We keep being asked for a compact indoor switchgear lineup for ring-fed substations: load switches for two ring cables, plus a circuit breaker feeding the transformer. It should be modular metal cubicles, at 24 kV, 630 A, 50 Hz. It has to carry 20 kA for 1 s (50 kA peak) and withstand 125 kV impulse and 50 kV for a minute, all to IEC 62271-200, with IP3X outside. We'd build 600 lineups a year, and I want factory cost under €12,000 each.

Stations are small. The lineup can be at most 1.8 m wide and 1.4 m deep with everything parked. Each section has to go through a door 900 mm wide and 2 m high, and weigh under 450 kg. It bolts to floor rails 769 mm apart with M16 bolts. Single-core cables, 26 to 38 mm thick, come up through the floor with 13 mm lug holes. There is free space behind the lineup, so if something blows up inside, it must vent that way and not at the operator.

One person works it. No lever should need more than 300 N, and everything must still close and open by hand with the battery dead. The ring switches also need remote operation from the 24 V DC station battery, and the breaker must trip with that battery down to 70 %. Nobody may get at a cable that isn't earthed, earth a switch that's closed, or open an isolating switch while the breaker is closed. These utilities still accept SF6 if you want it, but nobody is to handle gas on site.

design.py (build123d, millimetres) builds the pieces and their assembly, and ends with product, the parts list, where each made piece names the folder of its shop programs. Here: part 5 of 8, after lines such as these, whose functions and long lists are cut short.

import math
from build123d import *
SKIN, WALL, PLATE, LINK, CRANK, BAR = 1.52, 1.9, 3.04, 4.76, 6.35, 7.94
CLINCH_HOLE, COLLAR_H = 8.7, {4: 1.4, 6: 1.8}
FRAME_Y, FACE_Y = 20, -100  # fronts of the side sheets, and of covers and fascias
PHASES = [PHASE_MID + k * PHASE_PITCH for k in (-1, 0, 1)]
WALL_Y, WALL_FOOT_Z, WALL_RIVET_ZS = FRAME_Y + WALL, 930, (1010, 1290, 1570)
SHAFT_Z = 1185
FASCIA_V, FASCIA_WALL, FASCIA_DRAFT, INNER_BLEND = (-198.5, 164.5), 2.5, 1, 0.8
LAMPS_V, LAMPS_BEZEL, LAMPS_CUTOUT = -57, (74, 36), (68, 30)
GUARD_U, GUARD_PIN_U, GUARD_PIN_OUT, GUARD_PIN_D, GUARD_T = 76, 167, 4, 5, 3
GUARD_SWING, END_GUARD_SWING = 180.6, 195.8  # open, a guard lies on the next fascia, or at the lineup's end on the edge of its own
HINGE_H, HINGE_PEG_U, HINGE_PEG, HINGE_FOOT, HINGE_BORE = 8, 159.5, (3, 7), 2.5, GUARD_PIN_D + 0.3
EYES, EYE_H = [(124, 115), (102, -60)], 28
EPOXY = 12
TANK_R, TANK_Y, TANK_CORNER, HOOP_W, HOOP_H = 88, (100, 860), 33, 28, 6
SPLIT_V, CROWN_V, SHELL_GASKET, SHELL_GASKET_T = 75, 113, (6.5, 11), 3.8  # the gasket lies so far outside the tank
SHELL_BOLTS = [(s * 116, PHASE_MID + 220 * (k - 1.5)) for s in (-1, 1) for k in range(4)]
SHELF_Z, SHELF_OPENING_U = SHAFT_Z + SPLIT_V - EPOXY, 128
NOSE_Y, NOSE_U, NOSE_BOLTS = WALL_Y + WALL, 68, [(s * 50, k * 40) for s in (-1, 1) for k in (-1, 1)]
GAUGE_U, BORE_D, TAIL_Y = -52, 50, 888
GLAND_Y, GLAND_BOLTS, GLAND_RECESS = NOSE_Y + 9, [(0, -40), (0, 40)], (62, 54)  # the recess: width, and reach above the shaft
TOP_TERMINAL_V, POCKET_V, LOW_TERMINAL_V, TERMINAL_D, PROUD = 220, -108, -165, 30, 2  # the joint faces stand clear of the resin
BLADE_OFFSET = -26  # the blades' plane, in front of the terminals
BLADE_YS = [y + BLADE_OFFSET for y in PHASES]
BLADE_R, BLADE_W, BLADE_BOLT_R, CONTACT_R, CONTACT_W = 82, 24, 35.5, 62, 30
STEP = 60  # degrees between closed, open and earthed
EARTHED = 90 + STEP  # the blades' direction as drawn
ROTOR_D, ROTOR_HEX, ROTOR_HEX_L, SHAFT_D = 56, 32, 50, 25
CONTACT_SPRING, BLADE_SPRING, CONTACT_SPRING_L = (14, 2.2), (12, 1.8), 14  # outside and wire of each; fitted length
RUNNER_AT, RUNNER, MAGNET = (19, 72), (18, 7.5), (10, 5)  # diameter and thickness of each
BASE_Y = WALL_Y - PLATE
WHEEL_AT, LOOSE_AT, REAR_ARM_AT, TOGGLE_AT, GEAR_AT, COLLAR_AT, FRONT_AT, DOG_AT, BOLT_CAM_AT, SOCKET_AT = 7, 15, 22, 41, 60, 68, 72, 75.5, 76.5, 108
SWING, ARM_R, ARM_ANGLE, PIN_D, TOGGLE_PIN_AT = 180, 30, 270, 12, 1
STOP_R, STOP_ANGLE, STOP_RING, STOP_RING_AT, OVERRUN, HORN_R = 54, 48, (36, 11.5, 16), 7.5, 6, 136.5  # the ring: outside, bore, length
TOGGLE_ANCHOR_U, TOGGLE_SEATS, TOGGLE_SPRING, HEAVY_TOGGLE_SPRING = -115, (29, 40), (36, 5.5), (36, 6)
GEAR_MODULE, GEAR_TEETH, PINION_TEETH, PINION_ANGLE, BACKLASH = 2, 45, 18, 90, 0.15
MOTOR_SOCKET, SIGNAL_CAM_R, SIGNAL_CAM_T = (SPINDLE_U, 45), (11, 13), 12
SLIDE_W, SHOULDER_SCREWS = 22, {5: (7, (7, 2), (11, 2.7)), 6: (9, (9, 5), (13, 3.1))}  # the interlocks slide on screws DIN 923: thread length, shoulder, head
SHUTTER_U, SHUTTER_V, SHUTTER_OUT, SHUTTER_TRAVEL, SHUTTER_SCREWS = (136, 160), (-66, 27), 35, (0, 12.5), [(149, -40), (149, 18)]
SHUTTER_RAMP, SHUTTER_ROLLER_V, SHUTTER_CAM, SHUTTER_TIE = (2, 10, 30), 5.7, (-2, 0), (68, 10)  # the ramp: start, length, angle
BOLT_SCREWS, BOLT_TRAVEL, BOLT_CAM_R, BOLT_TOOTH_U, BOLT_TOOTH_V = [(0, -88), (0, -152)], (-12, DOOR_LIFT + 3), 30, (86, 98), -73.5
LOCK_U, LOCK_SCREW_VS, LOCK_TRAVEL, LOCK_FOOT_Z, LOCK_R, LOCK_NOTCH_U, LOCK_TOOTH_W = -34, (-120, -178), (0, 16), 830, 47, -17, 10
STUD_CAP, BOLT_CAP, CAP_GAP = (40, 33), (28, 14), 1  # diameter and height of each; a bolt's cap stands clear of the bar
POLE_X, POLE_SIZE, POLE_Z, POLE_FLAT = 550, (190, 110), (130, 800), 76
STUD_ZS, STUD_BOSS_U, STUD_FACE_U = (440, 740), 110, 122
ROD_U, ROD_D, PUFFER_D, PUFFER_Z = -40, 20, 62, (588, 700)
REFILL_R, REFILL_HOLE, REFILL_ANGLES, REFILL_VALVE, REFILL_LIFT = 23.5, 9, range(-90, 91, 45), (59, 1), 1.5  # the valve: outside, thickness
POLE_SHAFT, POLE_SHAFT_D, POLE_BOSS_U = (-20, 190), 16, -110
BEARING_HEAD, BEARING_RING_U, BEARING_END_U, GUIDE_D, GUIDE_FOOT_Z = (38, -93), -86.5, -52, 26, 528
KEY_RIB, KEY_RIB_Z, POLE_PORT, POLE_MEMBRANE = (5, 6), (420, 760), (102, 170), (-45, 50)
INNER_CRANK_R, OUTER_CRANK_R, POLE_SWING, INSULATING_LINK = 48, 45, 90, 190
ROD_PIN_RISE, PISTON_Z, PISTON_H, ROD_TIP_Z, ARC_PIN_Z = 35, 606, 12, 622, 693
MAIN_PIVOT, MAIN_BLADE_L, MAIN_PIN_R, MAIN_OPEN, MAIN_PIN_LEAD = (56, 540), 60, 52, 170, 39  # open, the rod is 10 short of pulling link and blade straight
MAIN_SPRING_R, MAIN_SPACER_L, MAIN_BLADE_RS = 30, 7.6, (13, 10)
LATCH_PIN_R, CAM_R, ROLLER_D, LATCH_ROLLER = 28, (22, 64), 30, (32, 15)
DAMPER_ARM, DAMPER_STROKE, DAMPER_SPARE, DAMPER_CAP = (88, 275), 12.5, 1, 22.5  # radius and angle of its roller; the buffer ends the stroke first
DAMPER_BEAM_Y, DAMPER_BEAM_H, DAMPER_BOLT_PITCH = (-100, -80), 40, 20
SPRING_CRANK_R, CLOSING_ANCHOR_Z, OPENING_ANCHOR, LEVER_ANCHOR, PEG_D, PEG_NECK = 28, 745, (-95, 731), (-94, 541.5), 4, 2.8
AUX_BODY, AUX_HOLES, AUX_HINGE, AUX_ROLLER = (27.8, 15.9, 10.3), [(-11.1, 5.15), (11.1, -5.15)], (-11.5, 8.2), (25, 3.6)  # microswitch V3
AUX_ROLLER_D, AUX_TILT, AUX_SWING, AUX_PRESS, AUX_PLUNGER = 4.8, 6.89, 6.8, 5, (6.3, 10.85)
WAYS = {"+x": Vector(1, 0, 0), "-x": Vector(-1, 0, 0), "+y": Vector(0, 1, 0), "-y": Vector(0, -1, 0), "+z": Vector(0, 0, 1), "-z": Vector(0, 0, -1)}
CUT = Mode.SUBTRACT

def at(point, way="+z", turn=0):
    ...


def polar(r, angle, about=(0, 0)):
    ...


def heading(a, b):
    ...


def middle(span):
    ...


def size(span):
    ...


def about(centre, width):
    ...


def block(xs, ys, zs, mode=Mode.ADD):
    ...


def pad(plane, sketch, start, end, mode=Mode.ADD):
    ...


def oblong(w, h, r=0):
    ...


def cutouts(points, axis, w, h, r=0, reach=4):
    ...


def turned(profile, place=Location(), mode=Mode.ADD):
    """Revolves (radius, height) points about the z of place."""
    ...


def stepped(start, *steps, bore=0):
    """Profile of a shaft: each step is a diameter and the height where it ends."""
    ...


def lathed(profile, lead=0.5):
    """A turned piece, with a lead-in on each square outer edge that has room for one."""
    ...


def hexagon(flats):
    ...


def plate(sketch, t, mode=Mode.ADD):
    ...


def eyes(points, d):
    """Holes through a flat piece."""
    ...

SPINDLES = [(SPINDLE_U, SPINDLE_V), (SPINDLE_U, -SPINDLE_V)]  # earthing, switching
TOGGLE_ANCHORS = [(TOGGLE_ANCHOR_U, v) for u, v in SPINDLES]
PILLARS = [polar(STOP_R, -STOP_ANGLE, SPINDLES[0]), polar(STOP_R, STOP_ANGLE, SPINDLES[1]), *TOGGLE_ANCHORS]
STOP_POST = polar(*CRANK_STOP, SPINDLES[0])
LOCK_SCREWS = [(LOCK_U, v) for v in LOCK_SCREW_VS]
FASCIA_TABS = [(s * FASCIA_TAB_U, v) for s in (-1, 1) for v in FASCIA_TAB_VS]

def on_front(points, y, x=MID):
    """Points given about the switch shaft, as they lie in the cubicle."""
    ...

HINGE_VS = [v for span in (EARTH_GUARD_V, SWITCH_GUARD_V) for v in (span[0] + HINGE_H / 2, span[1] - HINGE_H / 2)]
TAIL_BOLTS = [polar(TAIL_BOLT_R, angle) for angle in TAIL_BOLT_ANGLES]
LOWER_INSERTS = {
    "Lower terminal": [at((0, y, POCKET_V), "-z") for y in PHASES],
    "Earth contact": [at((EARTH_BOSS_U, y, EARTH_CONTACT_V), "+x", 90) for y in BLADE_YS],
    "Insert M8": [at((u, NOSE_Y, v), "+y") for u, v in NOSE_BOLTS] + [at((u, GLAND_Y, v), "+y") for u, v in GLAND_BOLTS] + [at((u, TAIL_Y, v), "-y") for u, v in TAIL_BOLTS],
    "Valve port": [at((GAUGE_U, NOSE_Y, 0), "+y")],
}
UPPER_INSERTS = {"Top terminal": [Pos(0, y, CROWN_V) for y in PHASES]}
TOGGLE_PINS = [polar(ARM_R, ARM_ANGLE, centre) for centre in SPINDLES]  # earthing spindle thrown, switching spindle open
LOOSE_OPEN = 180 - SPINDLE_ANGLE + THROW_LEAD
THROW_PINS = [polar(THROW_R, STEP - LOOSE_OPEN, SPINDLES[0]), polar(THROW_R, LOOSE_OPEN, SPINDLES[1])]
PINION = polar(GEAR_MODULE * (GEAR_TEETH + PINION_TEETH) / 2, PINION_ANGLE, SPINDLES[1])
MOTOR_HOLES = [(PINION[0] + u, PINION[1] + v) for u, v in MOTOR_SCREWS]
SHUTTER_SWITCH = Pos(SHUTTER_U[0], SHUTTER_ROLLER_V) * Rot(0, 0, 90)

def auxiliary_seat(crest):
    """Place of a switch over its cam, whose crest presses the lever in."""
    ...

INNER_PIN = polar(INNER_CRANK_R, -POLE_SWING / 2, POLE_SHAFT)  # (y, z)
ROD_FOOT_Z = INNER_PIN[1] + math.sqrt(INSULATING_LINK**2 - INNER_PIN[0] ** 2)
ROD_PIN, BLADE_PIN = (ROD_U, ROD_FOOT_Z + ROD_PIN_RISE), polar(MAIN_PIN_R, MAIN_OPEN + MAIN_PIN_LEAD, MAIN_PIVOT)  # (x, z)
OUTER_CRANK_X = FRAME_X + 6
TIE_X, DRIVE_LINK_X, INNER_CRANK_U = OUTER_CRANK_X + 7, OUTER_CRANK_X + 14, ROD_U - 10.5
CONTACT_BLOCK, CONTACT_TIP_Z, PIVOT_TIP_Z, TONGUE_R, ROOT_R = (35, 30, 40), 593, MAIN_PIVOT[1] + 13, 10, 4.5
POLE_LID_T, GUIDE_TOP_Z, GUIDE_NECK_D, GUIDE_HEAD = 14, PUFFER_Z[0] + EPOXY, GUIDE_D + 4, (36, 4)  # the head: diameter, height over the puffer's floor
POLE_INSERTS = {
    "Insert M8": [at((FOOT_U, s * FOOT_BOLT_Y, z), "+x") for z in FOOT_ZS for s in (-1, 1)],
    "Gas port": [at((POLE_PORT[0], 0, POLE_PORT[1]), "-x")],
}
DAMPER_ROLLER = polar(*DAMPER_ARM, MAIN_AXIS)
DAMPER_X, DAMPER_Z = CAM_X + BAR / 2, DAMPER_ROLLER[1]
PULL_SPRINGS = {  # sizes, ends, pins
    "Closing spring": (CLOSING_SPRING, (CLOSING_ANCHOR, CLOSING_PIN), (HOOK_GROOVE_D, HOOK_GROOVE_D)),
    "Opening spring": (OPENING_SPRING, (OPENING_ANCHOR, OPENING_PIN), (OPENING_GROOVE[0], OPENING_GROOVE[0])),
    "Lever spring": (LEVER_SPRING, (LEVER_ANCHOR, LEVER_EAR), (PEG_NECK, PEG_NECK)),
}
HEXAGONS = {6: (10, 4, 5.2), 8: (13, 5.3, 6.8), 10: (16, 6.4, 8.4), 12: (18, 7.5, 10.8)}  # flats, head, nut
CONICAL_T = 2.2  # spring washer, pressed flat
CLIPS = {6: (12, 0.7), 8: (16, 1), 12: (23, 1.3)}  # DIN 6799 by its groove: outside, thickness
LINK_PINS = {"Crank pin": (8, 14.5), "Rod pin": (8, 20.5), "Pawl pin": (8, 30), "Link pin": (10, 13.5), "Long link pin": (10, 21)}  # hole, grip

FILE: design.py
def make_e_clip(groove):
    outer, t = CLIPS[groove]
    with BuildPart() as clip:
        turned(stepped(0, (outer, t), bore=groove))
        block((0, outer), about(0, 0.85 * groove), (0, t), CUT)
    return clip.part


def hex_head(flats, height):
    plate(hexagon(flats), height)
    edge = 0.062 * flats
    turned([(0, 0), (flats / 2, 0), (0.58 * flats, edge), (0.58 * flats, height - edge), (flats / 2, height), (0, height)], mode=Mode.INTERSECT)


def shank(d, length):
    lead = min(0.12 * d, 0.6)
    turned([(0, -length), (d / 2 - lead, -length), (d / 2, lead - length), (d / 2, 0), (0, 0)])


def make_bolt(d, length):
    with BuildPart() as bolt:
        hex_head(*HEXAGONS[d][:2])
        shank(d, length)
    return bolt.part


def make_bar_bolt(length):
    with BuildPart() as bolt:
        add(Pos(0, 0, CONICAL_T) * make_bolt(10, length))
        turned(stepped(0, (20, CONICAL_T)))
    return bolt.part


def flange_head(d):
    hex_head(HEXAGONS[d][0], d)
    turned([(0, 0), (d + 1, 0), (d + 1, 0.15 * d), (0.7 * d, 0.32 * d), (0, 0.32 * d)])


def make_flange_bolt(d, length):
    with BuildPart() as bolt:
        flange_head(d)
        shank(d, length)
    return bolt.part


def make_flange_nut(d):
    with BuildPart() as nut:
        flange_head(d)
        eyes([(0, 0)], d)
    return nut.part


def make_nut(d, collar=0):
    flats, _, height = HEXAGONS[d]
    with BuildPart() as nut:
        hex_head(flats, height)
        if collar:
            turned([(0, height), (0.47 * flats, height), (0.4 * flats, height + collar), (0, height + collar)])
        eyes([(0, 0)], d)
    return nut.part


def make_button_screw(d, length):
    r, h = {4: 3.8, 6: 5.25}[d], 0.55 * d
    with BuildPart() as screw:
        turned([(0, 0), (r, 0), (r, 0.15 * h), (0.9 * r, 0.4 * h), (0.7 * r, 0.72 * h), (0.4 * r, h), (0, h)])
        shank(d, length)
        pad(Plane.XY, hexagon({4: 2.5, 6: 4}[d]), 0.4 * h, h, CUT)
    return screw.part


def make_collar_screw(d, length):
    with BuildPart() as screw:
        turned([(0, 0), (8.9, 0), (8.9, 1.5), (7, 1.5), (5.6, 3.2), (3.2, 4.4), (0, 4.4)])
        shank(d, length)
        pad(Plane.XY, hexagon(5), 1.8, 4.4, CUT)
    return screw.part


def make_set_screw():
    with BuildPart() as screw:
        shank(4, 4)
        pad(Plane.XY, hexagon(2), -1.5, 0, CUT)
    return screw.part


def make_shoulder_screw(d):
    length, shoulder, (head, high) = SHOULDER_SCREWS[d]
    with BuildPart() as screw:
        lathed(stepped(-length, (d, 0), shoulder, (head, shoulder[1] + high)), 0.3)
        cutouts([(0, 0, shoulder[1] + high)], "z", head, 1.6, reach=1.5)
    return screw.part


def make_pan_screw(d, length, pointed=False):
    r, h = (4, 3.1) if d > 4 else (2.8, 2.4)
    with BuildPart() as screw:
        turned([(0, 0), (r, 0), (r, h / 2), (0.6 * r, h), (0, h)])
        turned([(0, -length), (0.3, -length), (d / 2, 0.8 * d - length), (d / 2, 0), (0, 0)]) if pointed else shank(d, length)
        for slot in ((r, 0.6), (0.6, r)):
            pad(Plane.XY, oblong(*slot), h / 2, h, CUT)
    return screw.part


def make_clinch_nut():
    with BuildPart() as nut:
        turned(stepped(-0.9, (CLINCH_HOLE, 0), (11, 4), bore=6))
    return nut.part


def make_stud(d, length):
    lead = min(0.12 * d, 0.6)
    with BuildPart() as stud:
        turned([(0, 0), (d / 2, 0), (d / 2, length - lead), (d / 2 - lead, length), (0, length)])
    return stud.part


def make_weld_stud():
    with BuildPart() as stud:
        add(make_stud(6, 12))
        turned(stepped(0, (7.5, 1)))
    return stud.part


def make_dowel(d, length):
    with BuildPart() as pin:
        turned(stepped(0, (d, length)))
        chamfer(pin.edges().filter_by(GeomType.CIRCLE), d / 10)
    return pin.part


def make_necked_pin(length):
    with BuildPart() as pin:
        lathed(stepped(3 - length, (PEG_D, -1), (PEG_NECK, 1), (PEG_D, 3)), 0.15)
    return pin.part


def make_blind_rivet(d, grip):
    with BuildPart() as rivet:
        turned([(0, 0.12 * d), (0.3 * d, 0.12 * d), (0.3 * d, 0.35 * d), (0.7 * d, 0.28 * d), (d, 0.12 * d), (d, 0), (d / 2, 0), (d / 2, -grip), (0.7 * d, -grip), (0.73 * d, -grip - 0.4 * d), (0.5 * d, -grip - d), (0, -grip - d)])
    return rivet.part


def make_o_ring(bore, cord):
    with BuildPart() as ring:
        Torus((bore + cord) / 2, cord / 2)
    return ring.part


def make_lip_seal(bore, outer):
    with BuildPart() as seal:
        turned([(bore / 2 + 1, 0), (outer / 2, 0), (outer / 2, 7), (outer / 2 - 2, 7), (outer / 2 - 2, 2), (bore / 2 + 2.5, 2), (bore / 2 + 2.5, 6), (bore / 2 - 0.2, 5)])
    return seal.part


# ======================================================================== Where each copy stands, in the order of assembly

PLACES, BODIES = {}, {"frame": []}
JOINS, JOINTS, STOPS, LOOPS, COUPLES, FOLLOWERS, SPRINGS, DRIVES, FILLS, MATES = ([] for _ in range(10))
ALONG_X, TO_FRONT, TO_REAR, UPWARD = [1, 0, 0], [0, -1, 0], [0, 1, 0], [0, 0, 1]
UNDER_SILL = [[0, 0, -5], [0, 35, 0], [0, 0, 100]]


def against(way):
    return {"+": "-", "-": "+"}[way[0]] + way[1]


def moved(points, way, distance):
    return [tuple(Vector(p) + WAYS[way] * distance) for p in points]


def entry(way, travel):
    if isinstance(way, dict):
        return way
    return {"path": way} if isinstance(way, list) else {"from": list(WAYS[way]), "travel": travel}


def put(piece, places, body="frame"):
    known = PLACES.setdefault(piece, [])
    names = [f"{piece}-{len(known) + k + 1}" for k in range(len(places))]
    known += places
    BODIES.setdefault(body, []).extend(names)
    return names


def fit(steps, piece, places, way="+z", travel=30, body="frame"):
    """Places copies of a piece, as one step; way is where they come from."""
    names = put(piece, places, body)
    steps.append({"put": names[:], **(entry(way, travel) if steps else {})})
    return names


def fit_one(steps, piece, place, way="+z", travel=30, body="frame"):
    return fit(steps, piece, [place], way, travel, body)[0]


def fit_group(steps, name, inner, way="+z", travel=30):
    first = not steps
    steps += [{"group": name, "steps": inner}, {"put": ["@" + name], **({} if first else entry(way, travel))}]


def join(these, that, kind):
    JOINS.extend([one, that, kind] for one in ([these] if isinstance(these, str) else these))


def fasten(steps, piece, points, way, body="frame", travel=None, via=()):
    """Screws, nuts, rivets and washers that seat on the points and come from way; via leads on out of a closed corner."""
    length = piece.rpartition("x")[2]
    travel = travel or (float(length) + 2 if length[:1].isdigit() else 14)
    return fit(steps, piece, [at(p, way) for p in points], [list(WAYS[way] * travel), *via] if via else way, travel, body)


def bolt_through(steps, bolt, points, way, grip, body="frame", via=(), nut_via=()):
    fasten(steps, bolt, points, way, body, via=via)
    nut = ("Flange nut " if bolt.startswith("Flange") else "Nut ") + bolt.split()[-1].partition("x")[0]
    fasten(steps, nut, moved(points, way, -grip), against(way), body, via=nut_via)


def bolt_bar(steps, points, way, capped=False):
    bolts = fasten(steps, "Bar bolt M10x25", points, way)
    if capped:
        for cap, bolt in zip(fasten(steps, "Bolt cap", moved(points, way, CAP_GAP), way), bolts):
            join(cap, bolt, "press")


def bolt_end(steps, point, way, body, screw="Flange bolt M8x12"):
    """Holds a crank on its shaft; like every screw and nut of the drives and poles, it is set with thread locker."""
    return fasten(steps, screw, [point], way, body)[0]


def clinch(steps, piece, points, way, sheet):
    """Nuts sit on the points and look toward way; studs are flush at the points and run toward way."""
    stud = piece.startswith("Stud")
    join(fit(steps, piece, [at(p, way) for p in points], against(way) if stud else way, 18 if stud else 4), sheet, "press")


def pin(steps, piece, points, way, body, via=()):
    d, grip = LINK_PINS[piece]
    names = fasten(steps, piece, points, way, body, grip + 4, via)
    slide = "-y" if way[1] == "x" else "-x"
    fit(steps, f"E-clip {d - 2}", [at(p, against(way)) for p in moved(points, way, -grip)], slide, d + 3, body)
    return names


def pour(steps, piece, place, inserts):
    casting = fit_one(steps, piece, place, {"in_place": "poured"})
    JOINS.extend([casting, name, "overmould"] for name in inserts)
    return casting


def cast(steps, piece, place, inserts):
    """The inserts are set in the mould, and the resin is poured round them."""
    names = [name for kind, seats in inserts.items() for name in put(kind, [place * seat for seat in seats])]
    steps.append({"put": names})
    return pour(steps, piece, place, names)


def hinge(name, point, axis, span=None, on="frame", **more):
    JOINTS.append({"name": name, "type": "hinge", "on": on, "moves": name, "at": list(point), "axis": axis, **({"range": span} if span else {}), **more})


def slide(name, point, axis, span, on="frame", **more):
    JOINTS.append({"name": name, "type": "slide", "on": on, "moves": name, "at": list(point), "axis": axis, "range": span, **more})


def stop(joint, value, *between):
    STOPS.append({"joint": joint, "at": value, "between": list(between)})


def loop(first, second, point, axis, **more):
    LOOPS.append({"between": [first, second], "at": list(point), "axis": axis, **more})


def spring(steps, piece, body, start, other, end, gaps=(0, 0), way="+x", travel=30, eye_axis=None):
    """A coil spring between two points; its ends stop short of them by the gaps."""
    along = (Vector(end) - Vector(start)).normalized()
    a, b = Vector(start) + along * gaps[0], Vector(end) - along * gaps[1]
    name = fit_one(steps, piece, Plane(origin=a, x_dir=eye_axis and along.cross(Vector(eye_axis)), z_dir=along).location, way, travel, body)
    SPRINGS.append({"copy": name, "from": [body, list(a)], "to": [other, list(b)]})
    return name


def hook_on(steps, piece, x, body, travel, way="+x"):
    """A tension spring of the breaker's drive, slid onto its two pins."""
    (_, wire), (anchor, moving), pins = PULL_SPRINGS[piece]
    spring(steps, piece, "frame", (x, *anchor), body, (x, *moving), [-(d + wire) / 2 for d in pins], way, travel, ALONG_X)


def press_blades(steps, points, body, t=LINK, screw="Flange screw M6x40", coil="Contact spring"):
    """Spring, screw and lock nut that squeeze a pair of blades whose middle plane holds the points."""
    outside = BAR / 2 + t
    fasten(steps, coil, moved(points, "-y", outside), "-y", body, 5)
    fasten(steps, screw, moved(points, "-y", outside + CONTACT_SPRING_L), "-y", body)
    fasten(steps, "Lock nut M6", moved(points, "+y", outside), "+y", body)


def auxiliary_switches(steps, place, way, cam, levers):
    """A stack of switches over a cam of (base, crest) radius; levers: each one's cam, and whether that presses it as drawn."""
    seat, t, reach, lean = place * auxiliary_seat(cam[1]), AUX_BODY[2], math.hypot(*AUX_ROLLER), heading((0, 0), AUX_ROLLER)
    for k, (name, (copy, pressed)) in enumerate(levers.items()):
        rise = polar(reach, lean + AUX_TILT - AUX_PRESS)[1] + (0 if pressed else size(cam))
        tilt, pivot = math.degrees(math.asin(rise / reach)) - lean, seat * Pos(*AUX_HINGE, (k + 0.5) * t)
        unit = put("Auxiliary switch", [seat * Pos(0, 0, k * t)]) + put("Auxiliary lever", [pivot * Rot(0, 0, tilt - AUX_TILT) * Pos(*AUX_HINGE, t / 2).inverse()], name)
        steps.append({"put": unit, **entry(way, 60)})
        hinge(name, pivot.position, list(-WAYS[way]), [tilt - AUX_TILT, tilt - AUX_TILT + AUX_SWING])
        FOLLOWERS.append({"joint": name, "between": [unit[1], copy], "toward": -1})
    fasten(steps, f"Pan screw M3x{7 + 9 * len(levers)}", [tuple((seat * Pos(*p, len(levers) * t)).position) for p in AUX_HOLES], way)


def gas_switch(n, x, breaks_load):
    def contacts(half, piece, side, travel):
        """The fixed contacts above (1) or below (-1) the rotor; those of a load switch carry arc runners."""
        way = "-z" if side > 0 else "+z"
        for y in PHASES:
            jaw = []
            contact = fit_one(jaw if breaks_load else half, piece, Pos(x, y, SHAFT_Z), way, travel)
            if breaks_load:
                seat = at((x + side * RUNNER_AT[0], y + BLADE_OFFSET, SHAFT_Z + side * RUNNER_AT[1]), "+y")
                runner = fit_one(jaw, "Arc runner", seat * Pos(0, 0, -RUNNER[1] / 2), "+x" if side > 0 else "-x")
                join(runner, contact, "solder")  # silver brazed
                join(fit_one(jaw, "Arc magnet", seat * Pos(0, 0, -MAGNET[1] / 2), "-y"), runner, "glue")
                fit_group(half, f"{piece.lower()} {n} at {y}", jaw, way, travel)

    steps, top, shaft, seal, tail, rotor = [], [], [], [], [], f"rotor {n}"
    centre = Pos(x, 0, SHAFT_Z)
    lower = cast(steps, "Lower shell", centre, LOWER_INSERTS)
    FILLS.append({"in": lower, "of": "SF6 gas", "litres": 21})
    contacts(steps, "Cable contact", -1, 200)
    bolt_bar(steps, [(x, y, SHAFT_Z + POCKET_V + BAR) for y in PHASES], "+z")
    join(fit_one(steps, "Sieve bag", at((x + TANK_R, PHASES[2] + 60, SHAFT_Z + 40), "-x"), "+z", 70), lower, "glue")

    fit_one(shaft, "Rotor", at((x, 0, SHAFT_Z), "-y", EARTHED), body=rotor)
    out = polar(BLADE_R + ROTOR_D, EARTHED)
    fit(shaft, "Switch blade", [at((x, y + s * BAR / 2, SHAFT_Z), way, -s * EARTHED) for y in BLADE_YS for s, way in ((-1, "-y"), (1, "+y"))], [[out[0], 0, out[1]]], body=rotor)
    for u, v in (polar(s * BLADE_BOLT_R, EARTHED) for s in (-1, 1)):
        press_blades(shaft, [(x + u, y, SHAFT_Z + v) for y in BLADE_YS], rotor, screw="Flange bolt M6x40", coil="Blade spring")
    fit_group(steps, f"rotor set {n}", shaft, "+z", 160)

    fit_one(seal, "Seal housing", at((x, GLAND_Y, SHAFT_Z), "+y"))
    for way in ("+y", "-y"):
        fit_one(seal, "Switch lip seal", at((x, GLAND_Y + 7, SHAFT_Z), way), "-y", 20)
    fit_one(seal, "Large O-ring", at((x, GLAND_Y + 26, SHAFT_Z), "+y"), "+y", 25)
    fit_one(seal, "Rotor shaft", at((x, 0, SHAFT_Z), "+y", -EARTHED), "+y", 60, rotor)
    fit_group(steps, f"shaft seal {n}", seal, "-y", 140)
    fit_one(steps, "Gland plate", at((x, GLAND_Y, SHAFT_Z), "-y"), "-y")
    fasten(steps, "Bolt M8x16", on_front(GLAND_BOLTS, GLAND_Y - PLATE, x), "-y")
    fit_one(tail, "Rear cover", at((x, TAIL_Y, SHAFT_Z), "-y", 180))
    fit_one(tail, "Large O-ring", at((x, TAIL_Y - 8, SHAFT_Z), "+y"), "-y", 45)
    fit_group(steps, f"rear cover {n}", tail, "+y", 70)
    fasten(steps, "Bolt M8x16", on_front(TAIL_BOLTS, TAIL_Y + 6, x), "+y")
    fit_one(steps, "Shell gasket", Pos(x, 0, SHAFT_Z + SPLIT_V - 3))

    cast(top, "Upper shell", centre, UPPER_INSERTS)
    contacts(top, "Busbar contact", 1, 50)
    bolt_bar(top, [(x, y, SHAFT_Z + CROWN_V - BAR) for y in PHASES], "-z")
    fit_group(steps, f"upper half {n}", top, "+z", 60)
    for (u, _), way in zip(SHELL_BOLTS[::4], ("-x", "+x")):
        fit_one(steps, "Nut bar", Pos(x + u, 0, SHELF_Z - BAR), way, 50)
    fasten(steps, "Flange bolt M8x35", [(x + u, y, SHAFT_Z + SPLIT_V + EPOXY) for u, y in SHELL_BOLTS], "+z")
    fit_one(steps, "Filling valve", centre * LOWER_INSERTS["Valve port"][0], "-y", 35)  # the tank is now evacuated, filled and leak-tested
    return steps


def toggle(steps, coil, spindle, start, end):
    strut, along, (rod, tube) = [], (end - start).normalized(), (spindle.replace("spindle", part) for part in ("toggle rod", "toggle tube"))
    fit_one(strut, "Toggle rod", Plane(start, (0, 1, 0), along).location, body=rod)
    spring(strut, coil, rod, start, tube, end, TOGGLE_SEATS, [list(along * 120)])
    fit_one(strut, "Toggle tube", Plane(end, (0, 1, 0), -along).location, [list(along * 120)], body=tube)
    fit_group(steps, f"{rod} set", strut, {"turn": {"at": list(end), "axis": TO_FRONT, "angle": -10}, **entry("-y", 110)})
    hinge(rod, start, TO_FRONT, on=spindle)
    slide(tube, (start + end) / 2, list(along), [-33, 0], rod)
    loop(tube, "frame", end, TO_FRONT)


def sliding_bolt(steps, piece, body, face, screws, travel, t=LINK, screw=6, **more):
    """A flat bolt that its weight keeps down, on two shoulder screws in a plate's face."""
    shoulder = SHOULDER_SCREWS[screw][1][1]
    bolt, seats = fit_one(steps, piece, face * Pos(0, 0, (shoulder - t) / 2), "-y", 110, body), [tuple((face * Pos(*p)).position) for p in screws]
    guide = fasten(steps, f"Shoulder screw M{screw}x{shoulder}", seats, "-y", travel=110)[0]
    slide(body, *moved(seats[:1], "-y", shoulder / 2), UPWARD, list(travel), **more)
    for end in travel:
        stop(body, end, bolt, guide)
    return bolt


def switch_drive(steps, n, x, motor):
    def spot(point, depth):
        return (x + point[0], BASE_Y - depth, SHAFT_Z + point[1])

    def lay(point, depth=0, turn=0):
        return at(spot(point, depth), "-y", turn)

    rotor, base, main, face, disc = f"rotor {n}", [], [], [], []
    spindles, cranks = [f"{kind} spindle {n}" for kind in ("earthing", "switching")], [f"{kind} crank {n}" for kind in ("earthing", "switching")]
    base_plate = fit_one(base, "Drive base", lay((0, 0), -PLATE))
    pillars = fit(base, "Drive pillar", [lay(p) for p in PILLARS], "-y")
    join(pillars, base_plate, "weld")
    fit_group(steps, f"drive base {n}", base, "-y")
    fasten(steps, "Bolt M8x16", [spot(p, 0) for p in NOSE_BOLTS], "-y")
    if not motor:
        fit_one(steps, "Stop post", at(*on_front([STOP_POST], NOSE_Y, x), "+y"), "+y", 10)
        fasten(steps, "Collar screw M8x12", [spot(STOP_POST, 0)], "-y")
        sliding_bolt(steps, "Locking bolt", "locking bolt", lay((0, 0)), LOCK_SCREWS, LOCK_TRAVEL)
        disc = fit(steps, "Locking disc", [lay(SPINDLES[1], 0.3)], "-y", 100, spindles[1])
    rings = fit(steps, "Stop ring", [lay(p, STOP_RING_AT) for p in PILLARS[:2]], "-y", 80)
    for ring, pillar in zip(rings, pillars):
        join(ring, pillar, "press")

    shaft = fit_one(main, "Switch shaft", lay((0, 0), 0, EARTHED), body=rotor)
    wheel = fit_one(main, "Fork wheel", lay((0, 0), WHEEL_AT, -STEP), "-y", 120, rotor)
    join(wheel, shaft, "weld")
    fit_group(steps, f"main shaft {n}", main, "-y", 200)
    fit_one(steps, "Gas gauge", at((x + GAUGE_U, NOSE_Y, SHAFT_Z), "-y"), "-y")

    throws, toggles, sets = [], [], []
    for k, centre in enumerate(SPINDLES):
        loose, welded = [], []
        place = lay(centre, LOOSE_AT, LOOSE_OPEN) if k else at(spot(centre, LOOSE_AT + CRANK), "+y", LOOSE_OPEN - STEP)
        crank = fit_one(loose, "Loose crank", place, body=cranks[k])
        join(fit_one(loose, "Crank bush", lay(centre), "+y", body=cranks[k]), crank, "press")
        throws += fit(loose, "Dowel 12x14", [lay(THROW_PINS[k], LOOSE_AT + CRANK - 14)], "+y", body=cranks[k])
        join(throws[k], crank, "press")
        fit_group(steps, f"{cranks[k]} set", loose, "-y", 130)
        spindle = fit_one(welded, "Spindle", lay(centre), body=spindles[k])
        if k and motor:
            gear = fit_one(welded, "Spindle gear", lay(centre, GEAR_AT, ARM_ANGLE), "+y", 110, spindles[k])
        arms = [fit_one(welded, "Toggle arm", lay(centre, depth, ARM_ANGLE), "+y", 110, spindles[k]) for depth in (GEAR_AT - CRANK, REAR_ARM_AT)]
        join(arms, spindle, "weld")
        fit_group(steps, f"{spindles[k]} set", welded, "-y", 150)
        sets.append((crank, arms + disc if k else arms))

    for k, (crank, arms) in enumerate(sets):
        toggle(steps, "Toggle spring" if motor or k else "Heavy toggle spring", spindles[k], Vector(spot(TOGGLE_PINS[k], TOGGLE_AT)), Vector(spot(TOGGLE_ANCHORS[k], TOGGLE_AT)))
        toggles += fit(steps, "Dowel 12x85", [lay(TOGGLE_PINS[k], TOGGLE_PIN_AT)], "-y", 110, spindles[k])
        join(arms, toggles[k], "press")

    front = fit_one(face, "Drive front", lay((0, 0), FRONT_AT))
    join(fit(face, "Padlock eye", [lay(p, FRONT_AT + PLATE) for p in EYES], "-y"), front, "weld")
    if motor:
        unit = put("Gear motor", [lay(PINION)]) + put("Motor pinion", [lay(PINION, 0, PINION_ANGLE + 180 + 180 / PINION_TEETH + (PINION_ANGLE - ARM_ANGLE) * GEAR_TEETH / PINION_TEETH)], f"pinion {n}")
        face.append({"put": unit, **entry("+y", 30)})
        fasten(face, "Screw M4x10", [spot(p, FRONT_AT + PLATE) for p in MOTOR_HOLES], "-y")
        hinge(f"pinion {n}", spot(PINION, TOGGLE_AT), TO_FRONT)
        COUPLES.append({"follows": f"pinion {n}", "drive": spindles[1], "ratio": -GEAR_TEETH / PINION_TEETH, "between": [unit[1], gear]})
        DRIVES.append({"joint": spindles[1], "by": unit, "rated": 47, "peak": 90, "speed": 29, "brake": False})
    fit_group(steps, f"drive front {n}", face, "-y", 130)
    fasten(steps, "Screw M6x12", [spot(p, FRONT_AT + PLATE) for p in PILLARS], "-y")

    join(fit_one(steps, "Spindle dog", lay(SPINDLES[1], DOG_AT), "-y", 70, spindles[1]), toggles[1], "press")
    sliding_bolt(steps, "Door bolt", f"door bolt {n}", lay((0, 0), FRONT_AT + PLATE), BOLT_SCREWS, BOLT_TRAVEL)
    sector = fit_one(steps, "Bolt cam", lay((0, 0), BOLT_CAM_AT), "-y", 70, rotor)
    cam = fit_one(steps, "Signal cam", lay((0, 0), BOLT_CAM_AT + CRANK), "-y", 50, rotor)
    auxiliary_switches(steps, lay((0, 0), FRONT_AT + PLATE), "-y", SIGNAL_CAM_R, {f"earthed signal {n}": (sector, True), f"closed signal {n}": (cam, False)})
    if motor:
        shutter = sliding_bolt(steps, "Motor shutter", f"motor shutter {n}", lay((0, 0), FRONT_AT + PLATE), SHUTTER_SCREWS, SHUTTER_TRAVEL, WALL, 5, holds_by="hand")
        auxiliary_switches(steps, lay((0, 0), FRONT_AT + PLATE) * SHUTTER_SWITCH, "-y", SHUTTER_CAM, {f"shutter signal {n}": (shutter, False)})

    for k, (crank, _) in enumerate(sets):
        hinge(spindles[k], spot(SPINDLES[k], TOGGLE_AT), TO_FRONT, [-SWING, 0], **({"after": {spindles[0]: -SWING}} if k else {}))
        hinge(cranks[k], spot(SPINDLES[k], LOOSE_AT), TO_FRONT, [-STEP, 0])
        FOLLOWERS.append({"joint": cranks[k], "between": [crank, toggles[k]], "pushed": True})
        for end in (-SWING, 0):
            stop(spindles[k], end, crank, rings[k])
    hinge(rotor, spot((0, 0), 0), TO_FRONT, [0, 2 * STEP])
    FOLLOWERS.append({"joint": rotor, "between": [wheel, *throws], "pushed": True})


def fascia(steps, n, x, piece):
    def spot(u, v, out=0):
        return (x + u, FACE_Y - out, SHAFT_Z + v)

    inner = []
    shell = fit_one(inner, piece, at(spot(0, 0), "-y"))
    if piece != "Disconnector fascia":
        unit = put("Voltage indicator", [at(spot(0, LAMPS_V), "-y")]) + put("Voltage lamps", [at(spot(0, LAMPS_V + 9, 5), "-y")])
        inner.append({"put": unit, **entry("-y", 35)})
        join(unit[0], shell, "snap")
    if n:
        swing, rest = ((GUARD_SWING, "Disconnector fascia-1"), (GUARD_SWING, "Feeder fascia-1"), (END_GUARD_SWING, shell))[n - 1]
        join(fit_one(steps, "Position disc", at(spot(0, 0), "-y", EARTHED), "-y", 45, f"rotor {n}"), f"Switch shaft-{n}", "press")
        for kind, centre, pins in zip(("Earthing", "Switching"), SPINDLES, (HINGE_VS[:2], HINGE_VS[2:])):
            name = f"{kind.lower()} guard {n}"
            port = fit_one(inner, f"{kind} port", at(spot(*centre), "-y"), "-y")
            join(port, shell, "glue")
            flap = []
            guard = fit_one(flap, f"{kind} guard", at(spot(GUARD_PIN_U, 0, GUARD_PIN_OUT), "-y"), body=name)
            for v, way in zip(pins, ("-z", "+z")):
                join(fit_one(flap, "Guard hinge", at(spot(HINGE_PEG_U, v), "-y"), way, 12), shell, "glue")
            fit_group(inner, name + " set", flap, "-y")
            hinge(name, spot(GUARD_PIN_U, middle(pins), GUARD_PIN_OUT), UPWARD, [0, swing], holds_by="hand")
            stop(name, 0, guard, port)
            stop(name, swing, guard, rest)
    fit_group(steps, f"fascia at {x:g}", inner, "-y", 150)
    fasten(steps, "Tapping screw 4.2x9.5", on_front(FASCIA_TABS, WALL_Y - FASCIA_WALL, x), "-y")

def breaker_pole(n, y):
    def spot(u, across, z):
        return (POLE_X + u, y + across, z)

    steps, works, mover, fixed, sealed, turner, floor = ([] for _ in range(7))
    rod, blade, link, insulator, shaft = (f"{name} {n}" for name in ("pole rod", "main blade", "blade link", "insulating link", "pole shaft"))
    centre = Pos(POLE_X, y, 0)
    casing = cast(steps, "Pole casing", centre, POLE_INSERTS)
    FILLS.append({"in": casing, "of": "SF6 gas", "litres": 6})
    refill = f"refill valve {n}"
    valve = fit_one(steps, "Refill valve", Pos(*spot(ROD_U, 0, GUIDE_TOP_Z)), "+z", 210, refill)
    guide = fit_one(steps, "Rod guide", Pos(*spot(ROD_U, 0, 0)), "+z", 290)
    join(guide, casing, "glue")
    slide(refill, spot(ROD_U, 0, GUIDE_TOP_Z + REFILL_VALVE[1] / 2), UPWARD, [0, REFILL_LIFT], holds_by="load")
    stop(refill, 0, valve, casing)
    stop(refill, REFILL_LIFT, valve, guide)

    pivot, squeeze, blade_pin, rod_pin = (spot(u, 0, z) for u, z in (MAIN_PIVOT, polar(MAIN_SPRING_R, MAIN_OPEN, MAIN_PIVOT), BLADE_PIN, ROD_PIN))
    lower_post = fit_one(works, "Pivot post", centre)
    join(fit_one(works, "Dowel 6x18", at(moved([pivot], "-y", 9)[0], "+y"), "-y"), lower_post, "press")
    pair = [fit_one(works, "Main blade", at(moved([pivot], "+y", k)[0], "-y", MAIN_OPEN), way, body=blade) for way, k in (("-y", -BAR / 2), ("+y", BAR / 2 + LINK))]
    fit_one(works, "Main blade spacer", at(moved([squeeze], "+y", BAR / 2)[0], "-y"), body=blade)
    press_blades(works, [squeeze], blade)
    stem = fit_one(mover, "Contact rod", Pos(*spot(ROD_U, 0, 0)), body=rod)
    join(fit_one(mover, "Arcing tulip", Pos(*spot(ROD_U, 0, ROD_TIP_Z)), body=rod), stem, "weld")  # by electron beam, as is the pin's tip
    fit_one(mover, "Blade link", at(moved([rod_pin], "+y", CRANK / 2)[0], "-y", heading(ROD_PIN, BLADE_PIN)), "+x", body=link)
    pin(mover, "Rod pin", moved([rod_pin], "-y", 10.25), "-y", rod)
    fit_one(mover, "Insulating link", at(spot(ROD_U - 3, *INNER_PIN), "+x", heading(INNER_PIN, (0, ROD_FOOT_Z))), "-z", body=insulator)
    pin(mover, "Rod pin", [spot(ROD_U - 10.25, 0, ROD_FOOT_Z)], "-x", rod)
    fit_one(mover, "Inner crank", at(spot(INNER_CRANK_U, *POLE_SHAFT), "+x"), "-x", body=shaft)
    pin(mover, "Crank pin", [spot(INNER_CRANK_U - 0.4, *INNER_PIN)], "-x", shaft)
    fit_group(works, f"moving contact {n}", mover, "-x", 60)
    join(fit_one(works, "Blade pin", at(moved([blade_pin], "+y", BAR / 2 + LINK)[0], "-y"), "+y", body=blade), pair[1], "press")
    fit_group(steps, f"pole works {n}", works, "-z", 530)

    post = fit_one(fixed, "Fixed contact", centre)
    bracket = fit_one(fixed, "Arcing bracket", Pos(*spot(0, 0, STUD_ZS[1] + CONTACT_BLOCK[2] / 2)))
    arcing_pin = fit_one(fixed, "Arcing pin", Pos(*spot(ROD_U, 0, 0)), "-z")
    join([post, arcing_pin], bracket, "solder")  # silver brazed
    join(fit_one(fixed, "Arcing tip", Pos(*spot(ROD_U, 0, ARC_PIN_Z)), "-z"), arcing_pin, "weld")
    for k, z in enumerate(STUD_ZS):
        if k:
            piston = fit_one(steps, "Piston", Pos(*spot(ROD_U, 0, PISTON_Z)), "+z", 210, rod)  # a pin spanner in its ports tightens it, before the nozzle covers them
            join(fit_one(steps, "Nozzle", Pos(*spot(ROD_U, 0, PISTON_Z + PISTON_H)), "+z", 200, rod), piston, "snap")
            fit_group(steps, f"fixed contacts {n}", fixed, "+z", 230)
        stud = []
        join(fit_one(stud, "Pole stud", at(spot(0, 0, z), "+x")), casing, "glue")
        fit_one(stud, "Small O-ring", at(spot(98, 0, z), "+x"), "-x", 45)
        fit_group(steps, f"terminal {n}.{k + 1}", stud, "+x", 60)

    join(fit_one(sealed, "Pole bearing", at(spot(0, *POLE_SHAFT), "+x")), casing, "glue")
    for way in ("+x", "-x"):
        fit_one(sealed, "Pole lip seal", at(spot(POLE_BOSS_U + 7, *POLE_SHAFT), way), "-x", 20)
    fit_one(sealed, "Small O-ring", at(spot(BEARING_RING_U, *POLE_SHAFT), "+x"), "+x", 45)
    fit_group(steps, f"pole bearing {n}", sealed, "-x", 70)
    axle = fit_one(turner, "Pole shaft", at(spot(0, *POLE_SHAFT), "+x"), body=shaft)
    join(fit_one(turner, "Outer crank", at(spot(OUTER_CRANK_X - POLE_X, *POLE_SHAFT), "+x", 90 - POLE_SWING / 2), "-x", body=shaft), axle, "weld")
    fit_group(steps, f"{shaft} set", turner, "-x", 110)
    fit_one(steps, "E-clip 12", at(spot(INNER_CRANK_U + CRANK, *POLE_SHAFT), "+x", 90), "-z", 80, shaft)
    lid = fit_one(floor, "Pole floor", at(spot(0, 0, POLE_Z[0]), "-z"))
    join(fit_one(floor, "Sieve bag", Pos(*spot(25, 0, POLE_Z[0]))), lid, "glue")
    fit_group(steps, f"pole floor {n}", floor, "-z")
    join([lid, fit_one(steps, "Pole lid", Pos(*spot(0, 0, POLE_Z[1])))], casing, "glue")
    fasten(steps, "Pole gauge", [spot(POLE_PORT[0], 0, POLE_PORT[1])], "+x")

    hinge(shaft, spot(POLE_BOSS_U + 20, *POLE_SHAFT), ALONG_X)
    hinge(insulator, spot(ROD_U, *INNER_PIN), ALONG_X, on=shaft)
    slide(rod, spot(ROD_U, 0, PUFFER_Z[0]), UPWARD, [0, 73])
    loop(insulator, rod, spot(ROD_U, 0, ROD_FOOT_Z), ALONG_X)
    hinge(blade, pivot, TO_FRONT)
    hinge(link, rod_pin, TO_FRONT, on=rod)
    loop(link, blade, blade_pin, TO_FRONT)
    return steps


def damper(striker):
    """Screwed in until its rod has a little stroke to spare with the breaker open, and locked."""
    steps, out = [], DAMPER_STROKE - DAMPER_SPARE
    rod_at = (DAMPER_X, DAMPER_ROLLER[0] + ROLLER_D / 2 + DAMPER_CAP, DAMPER_Z)
    fit_one(steps, "Damper beam", Pos())
    unit = put("Damper", [at(*moved([rod_at], "-y", out), "-y")]) + put("Damper rod", [at(rod_at, "-y")], "damper rod")
    steps.append({"put": unit, **entry("+y", 50)})
    fasten(steps, "Damper nut", [(DAMPER_X, DAMPER_BEAM_Y[1], DAMPER_Z)], "+y", travel=50)
    slide("damper rod", rod_at, TO_REAR, [-out, DAMPER_SPARE])
    FOLLOWERS.append({"joint": "damper rod", "between": [unit[1], striker], "toward": -1})
    return steps
